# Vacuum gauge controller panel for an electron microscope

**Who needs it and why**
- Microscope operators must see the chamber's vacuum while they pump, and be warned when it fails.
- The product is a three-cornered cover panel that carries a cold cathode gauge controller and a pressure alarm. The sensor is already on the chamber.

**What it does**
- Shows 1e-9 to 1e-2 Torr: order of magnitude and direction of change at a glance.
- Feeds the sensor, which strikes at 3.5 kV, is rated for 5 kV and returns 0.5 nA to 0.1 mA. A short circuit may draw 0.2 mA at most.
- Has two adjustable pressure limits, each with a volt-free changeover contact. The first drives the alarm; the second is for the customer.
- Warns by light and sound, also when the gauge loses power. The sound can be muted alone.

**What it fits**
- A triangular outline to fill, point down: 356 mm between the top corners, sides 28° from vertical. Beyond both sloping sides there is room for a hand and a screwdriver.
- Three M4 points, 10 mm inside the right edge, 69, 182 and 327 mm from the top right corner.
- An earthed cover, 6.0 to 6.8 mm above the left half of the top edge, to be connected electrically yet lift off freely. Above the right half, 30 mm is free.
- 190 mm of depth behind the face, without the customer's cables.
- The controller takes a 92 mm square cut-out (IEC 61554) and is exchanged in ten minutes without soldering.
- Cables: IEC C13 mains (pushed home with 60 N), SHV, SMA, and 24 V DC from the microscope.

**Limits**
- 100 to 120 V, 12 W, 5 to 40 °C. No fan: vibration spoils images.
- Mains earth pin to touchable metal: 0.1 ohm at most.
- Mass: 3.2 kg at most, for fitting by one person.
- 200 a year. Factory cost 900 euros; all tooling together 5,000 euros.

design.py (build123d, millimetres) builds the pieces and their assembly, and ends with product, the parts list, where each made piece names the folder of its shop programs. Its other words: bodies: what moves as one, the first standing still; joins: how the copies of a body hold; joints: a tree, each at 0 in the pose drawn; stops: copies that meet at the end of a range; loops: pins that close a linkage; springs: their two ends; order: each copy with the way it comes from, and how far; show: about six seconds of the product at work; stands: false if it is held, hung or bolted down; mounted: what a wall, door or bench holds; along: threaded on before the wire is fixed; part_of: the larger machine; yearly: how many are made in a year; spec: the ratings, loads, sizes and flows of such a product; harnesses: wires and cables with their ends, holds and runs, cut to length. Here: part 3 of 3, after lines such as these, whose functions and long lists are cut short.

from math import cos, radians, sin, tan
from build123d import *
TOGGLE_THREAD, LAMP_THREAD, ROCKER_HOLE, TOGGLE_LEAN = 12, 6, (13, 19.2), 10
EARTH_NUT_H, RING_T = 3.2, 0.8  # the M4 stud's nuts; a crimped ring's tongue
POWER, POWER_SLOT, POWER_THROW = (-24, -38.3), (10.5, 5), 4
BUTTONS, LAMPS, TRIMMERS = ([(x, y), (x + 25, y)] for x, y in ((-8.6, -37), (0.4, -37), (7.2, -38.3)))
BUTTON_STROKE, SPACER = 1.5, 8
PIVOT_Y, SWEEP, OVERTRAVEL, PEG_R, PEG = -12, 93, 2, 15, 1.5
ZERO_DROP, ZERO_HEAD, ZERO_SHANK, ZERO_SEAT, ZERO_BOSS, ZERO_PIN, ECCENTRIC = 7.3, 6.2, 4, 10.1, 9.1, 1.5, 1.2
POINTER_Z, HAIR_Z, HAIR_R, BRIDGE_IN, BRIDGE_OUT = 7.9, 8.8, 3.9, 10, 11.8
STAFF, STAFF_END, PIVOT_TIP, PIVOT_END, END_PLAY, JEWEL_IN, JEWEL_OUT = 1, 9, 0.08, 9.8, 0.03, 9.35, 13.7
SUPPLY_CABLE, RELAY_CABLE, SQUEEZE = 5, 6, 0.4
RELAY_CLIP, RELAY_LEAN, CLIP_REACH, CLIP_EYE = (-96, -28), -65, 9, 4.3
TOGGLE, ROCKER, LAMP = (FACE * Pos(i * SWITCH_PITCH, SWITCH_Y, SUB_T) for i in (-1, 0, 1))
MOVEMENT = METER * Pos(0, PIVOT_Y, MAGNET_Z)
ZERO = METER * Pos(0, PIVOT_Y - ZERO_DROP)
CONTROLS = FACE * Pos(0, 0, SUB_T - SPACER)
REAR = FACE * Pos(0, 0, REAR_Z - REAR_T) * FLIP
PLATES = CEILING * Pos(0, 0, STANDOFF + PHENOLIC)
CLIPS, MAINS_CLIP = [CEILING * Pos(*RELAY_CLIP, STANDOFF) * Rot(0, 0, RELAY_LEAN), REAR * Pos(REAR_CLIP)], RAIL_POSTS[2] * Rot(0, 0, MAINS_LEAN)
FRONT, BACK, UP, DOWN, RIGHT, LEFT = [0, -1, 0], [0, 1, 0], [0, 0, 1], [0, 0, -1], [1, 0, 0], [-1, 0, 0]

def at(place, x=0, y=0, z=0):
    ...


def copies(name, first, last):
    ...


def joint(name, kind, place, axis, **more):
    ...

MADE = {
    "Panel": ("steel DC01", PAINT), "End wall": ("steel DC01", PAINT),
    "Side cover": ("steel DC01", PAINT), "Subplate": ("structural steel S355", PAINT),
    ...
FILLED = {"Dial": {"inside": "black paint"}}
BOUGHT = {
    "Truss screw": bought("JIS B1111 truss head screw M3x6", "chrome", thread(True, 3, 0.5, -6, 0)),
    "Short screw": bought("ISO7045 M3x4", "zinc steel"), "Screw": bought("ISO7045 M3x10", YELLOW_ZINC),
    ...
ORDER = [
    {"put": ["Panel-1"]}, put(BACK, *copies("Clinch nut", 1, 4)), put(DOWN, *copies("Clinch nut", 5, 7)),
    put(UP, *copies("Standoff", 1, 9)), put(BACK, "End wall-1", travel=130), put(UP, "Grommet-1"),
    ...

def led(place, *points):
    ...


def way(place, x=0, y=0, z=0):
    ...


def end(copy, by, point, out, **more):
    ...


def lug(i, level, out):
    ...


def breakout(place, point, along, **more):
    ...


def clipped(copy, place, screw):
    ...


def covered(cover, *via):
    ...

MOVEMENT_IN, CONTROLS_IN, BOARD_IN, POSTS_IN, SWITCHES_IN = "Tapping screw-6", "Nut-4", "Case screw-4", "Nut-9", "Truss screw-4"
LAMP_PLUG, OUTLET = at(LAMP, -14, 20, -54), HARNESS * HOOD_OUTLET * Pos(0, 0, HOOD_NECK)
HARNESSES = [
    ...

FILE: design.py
    # DA-15 pin 1 is relay 1's closed contact, pin 2 its pole
    {"name": "Relay cable", "after": POSTS_IN,
     "ends": {"socket": end("Accessory plug-1", "D-sub 15", at(OUTLET), way(OUTLET, z=1), pins={"1": at(OUTLET), "2": at(OUTLET)},
                            drawn="Hood-1", after="Hood-1"),
              "jacket": breakout(CLIPS[0], (CLIP_REACH, 22, CLIP_EYE), (0, 1), by="strip"), "pole": lug(1, RING_T, LEFT), "trip": lug(2, RING_T, LEFT)},
     "holds": {"wall clip": clipped("Cable clamp-1", CLIPS[0], "Screw-8"), "rear clip": clipped("Cable clamp-2", CLIPS[1], "Truss screw-7"),
               "boot": breakout(CLIPS[0], (CLIP_REACH, 7, CLIP_EYE), (0, 1))},
     "runs": [["socket", 39.5, "rear clip", 205, *led(REAR, (12, 52, 5), (45, 62, 0), (68, 92, -15), (55, 120, -32)), "wall clip", 7, "boot"],
              covered("shrink", "boot", 15, "jacket"), ["jacket", 36, at(PLATES, -63, -12, 6), "pole"], ["jacket", 24, "trip"]],
     "cables": [{"kind": "2x0.5 black cable", "d": RELAY_CABLE, "from": "socket", "to": "jacket",
                 "cores": [["TRIP", "1", "1", "white", 0.005], ["+24V", "2", "2", "red", 0.005]]}],
     "wires": [["TRIP", "jacket.1", "trip.1", "0.5 mm2 white", 0.005], ["+24V", "jacket.2", "pole.1", "0.5 mm2 red", 0.005]]},
]

product = {
    "name": "Cold cathode gauge controller panel",
    "yearly": 200,
    "part_of": "scanning electron microscope",
    "stands": False,
    "mounted": ["Panel-1"],
    "pieces": {**{name: {"folder": name.lower().replace(" ", "_"), "material": material, "finish": finish, **FILLED.get(name, {})}
                  for name, (material, finish) in MADE.items()}, **BOUGHT},
    "bodies": {
        "frame": ["Panel-1"],
        "pointer": ["Coil former-1", "Coil-1", "Pointer-1", "Pivot-1", "Pivot-2", "Balance weight-1", "Balance weight-2"],
        "zero": ["Zero screw-1", "Push-on clip-1"], "zero lever": ["Zero lever-1"],
        "toggle": ["Toggle lever-1"], "rocker": ["Rocker paddle-1"], "power": ["Power slider-1"],
        "view 1": ["View button-1"], "view 2": ["View button-2"], "set 1": ["Trimmer spindle-1"], "set 2": ["Trimmer spindle-2"],
    },
    "joins": [
        ["End wall-1", "Panel-1", "weld"],  # spot welds in its foot, a tack at its lip
        # Standoffs and nuts are clinched: the sheet flows into a groove in the shank
        *[[name, "Panel-1", "press"] for name in copies("Standoff", 1, 9) + copies("Clinch nut", 1, 7)],
        *[[name, "Side cover-1", "press"] for name in copies("Clinch nut", 8, 9)],
        *[[name, "Rear plate-1", "press"] for name in copies("Clinch nut", 10, 12)],
        *[[name, f"Side rail-{i}", "press"] for i in (1, 2) for name in copies("Rail standoff", 2 * i - 1, 2 * i)],
        *[[name, "Meter case-1", "press"] for name in copies("Meter stud", 1, 4)],  # the knurl bites 0.25 deep
        ["Spring post-1", "Movement frame-1", "press"], ["Rocker switch-1", "Subplate-1", "snap"],
        ["Push-on clip-1", "Zero screw-1", "clamp"],
        # Slid the same way the weights balance the needle; slid opposite ways they balance it sideways; then they are lacquered
        *[[name, "Pointer-1", "glue"] for name in copies("Balance weight", 1, 2)],
        ["Amber lamp-1", "Lamp holder-1", "crimp"],  # bought as one unit, the lamp already fixed in its holder
        ["Meter window-1", "Meter bezel-1", "glue"], ["Dial-1", "Meter case-1", "glue"],
        ["Return ring-1", "Movement frame-1", "glue"],
        *[[name, "Magnet-1", "glue"] for name in copies("Pole shoe", 1, 2)],
        ["Jewel nut-1", "Jewel screw-1", "glue"],  # lacquered once it has pressed the washer by 0.2
        ["Coil former-1", "Coil-1", "glue"], ["Pointer-1", "Pivot-1", "glue"],
        *[[name, "Coil-1", "glue"] for name in copies("Pivot", 1, 2)],  # in a centring jig; each takes one end of the winding
        *[[name, "Movement frame-1", "glue"] for name in copies("Jewel screw", 1, 2)],  # lacquered once the end play is set
        *[[name, "Main board-1", "solder"] for name in ("Transformer-1", "High voltage module-1", "Shield-1", "Accessory plug-1",
                                                       "SMA socket-1", "Divider-1", "Regulator-1")],
        *[["Limiter-1", name, "solder"] for name in copies("Insulator", 1, 2)], ["Divider-1", "Insulator-2", "solder"],
        *[[f"{name}-{i}", "Control board-1", "solder"] for name in ("View switch", "Set point lamp", "Trimmer") for i in (1, 2)],
        *[[name, "Control board-1", "solder"] for name in ("Power switch-1", "Ribbon transition-1")], ["Buzzer-1", "Alarm board-1", "solder"],
    ],

    "joints": [
        joint("pointer", "hinge", MOVEMENT, BACK, range=[-OVERTRAVEL, SWEEP + OVERTRAVEL]),  # turned by the coil's current
        joint("zero", "hinge", ZERO * Pos(0, 0, ZERO_SEAT), BACK),
        joint("zero lever", "hinge", MOVEMENT * Pos(0, 0, BRIDGE_OUT), BACK, holds_by=["Wave washer-1", "Zero lever-1"]),
        joint("toggle", "hinge", TOGGLE, RIGHT, range=[-2 * TOGGLE_LEAN, 0], holds_by=["Toggle switch-1", "Toggle lever-1"]),
        joint("rocker", "hinge", ROCKER, RIGHT, range=[-2 * TOGGLE_LEAN, 0], holds_by=["Rocker switch-1", "Rocker paddle-1"]),
        joint("power", "slide", CONTROLS * Pos(*POWER, 6), RIGHT, range=[0, POWER_THROW], holds_by=["Power switch-1", "Power slider-1"]),
        *[joint(f"view {i}", "slide", CONTROLS * Pos(x, y, 5), BACK, range=[0, BUTTON_STROKE]) for i, (x, y) in enumerate(BUTTONS, 1)],
        *[joint(f"set {i}", "hinge", CONTROLS * Pos(x, y, 5), BACK, holds_by=[f"Trimmer-{i}", f"Trimmer spindle-{i}"])
          for i, (x, y) in enumerate(TRIMMERS, 1)],
    ],
    "stops": [{"joint": "pointer", "at": end, "between": ["Pointer-1", "Meter bezel-1"]} for end in (-OVERTRAVEL, SWEEP + OVERTRAVEL)],
    "loops": [{"between": ["zero lever", "zero"], "type": "slot", "at": at(ZERO, 0, -ECCENTRIC, 7), "axis": BACK, "along": UP}],
    "springs": [  # soldered at both ends; they carry the coil's current
        {"copy": "Hairspring-1", "from": ["zero lever", at(MOVEMENT, 0, HAIR_R, HAIR_Z)], "to": ["pointer", at(MOVEMENT, 0, -STAFF / 2, HAIR_Z)]},
        {"copy": "Hairspring-2", "from": ["frame", at(MOVEMENT, HAIR_R, 0, -HAIR_Z)], "to": ["pointer", at(MOVEMENT, -STAFF / 2, 0, -HAIR_Z)]},
    ],
    "harnesses": HARNESSES,
    "order": ORDER,
    "show": [
        {"move": {"power": POWER_THROW, "toggle": -2 * TOGGLE_LEAN, "rocker": -2 * TOGGLE_LEAN}, "seconds": 0.6},
        {"move": {"pointer": SWEEP}, "seconds": 1}, {"light": True, "seconds": 0.5},
        {"move": {"pointer": 30}, "seconds": 2},
        {"move": {"view 1": BUTTON_STROKE, "pointer": 55}, "seconds": 0.7}, {"move": {"set 1": 180, "pointer": 59}, "seconds": 0.6},
        {"move": {"view 1": 0, "pointer": 30}, "seconds": 0.7},
    ],
    "spec": {
        "volts": 115, "watts": 9, "range_c": [5, 40], "size": [355, None, 345], "grams": 2800, "vacuum": [], "wetted": [],  # 9 W at most
        "loads": [{"on": "Mains inlet-1", "newtons": 60, "way": FRONT}],  # the mains connector is pushed home
        "mates": [["Subplate-1", "quarter DIN cut-out 92"], ["Mains inlet-1", "IEC C14"], ["SHV socket-1", "SHV jack"],
                  ["SMA socket-1", "SMA jack"], ["Accessory plug-1", "DA-15"], ["Panel-1", "microscope frame"]],
    },
}
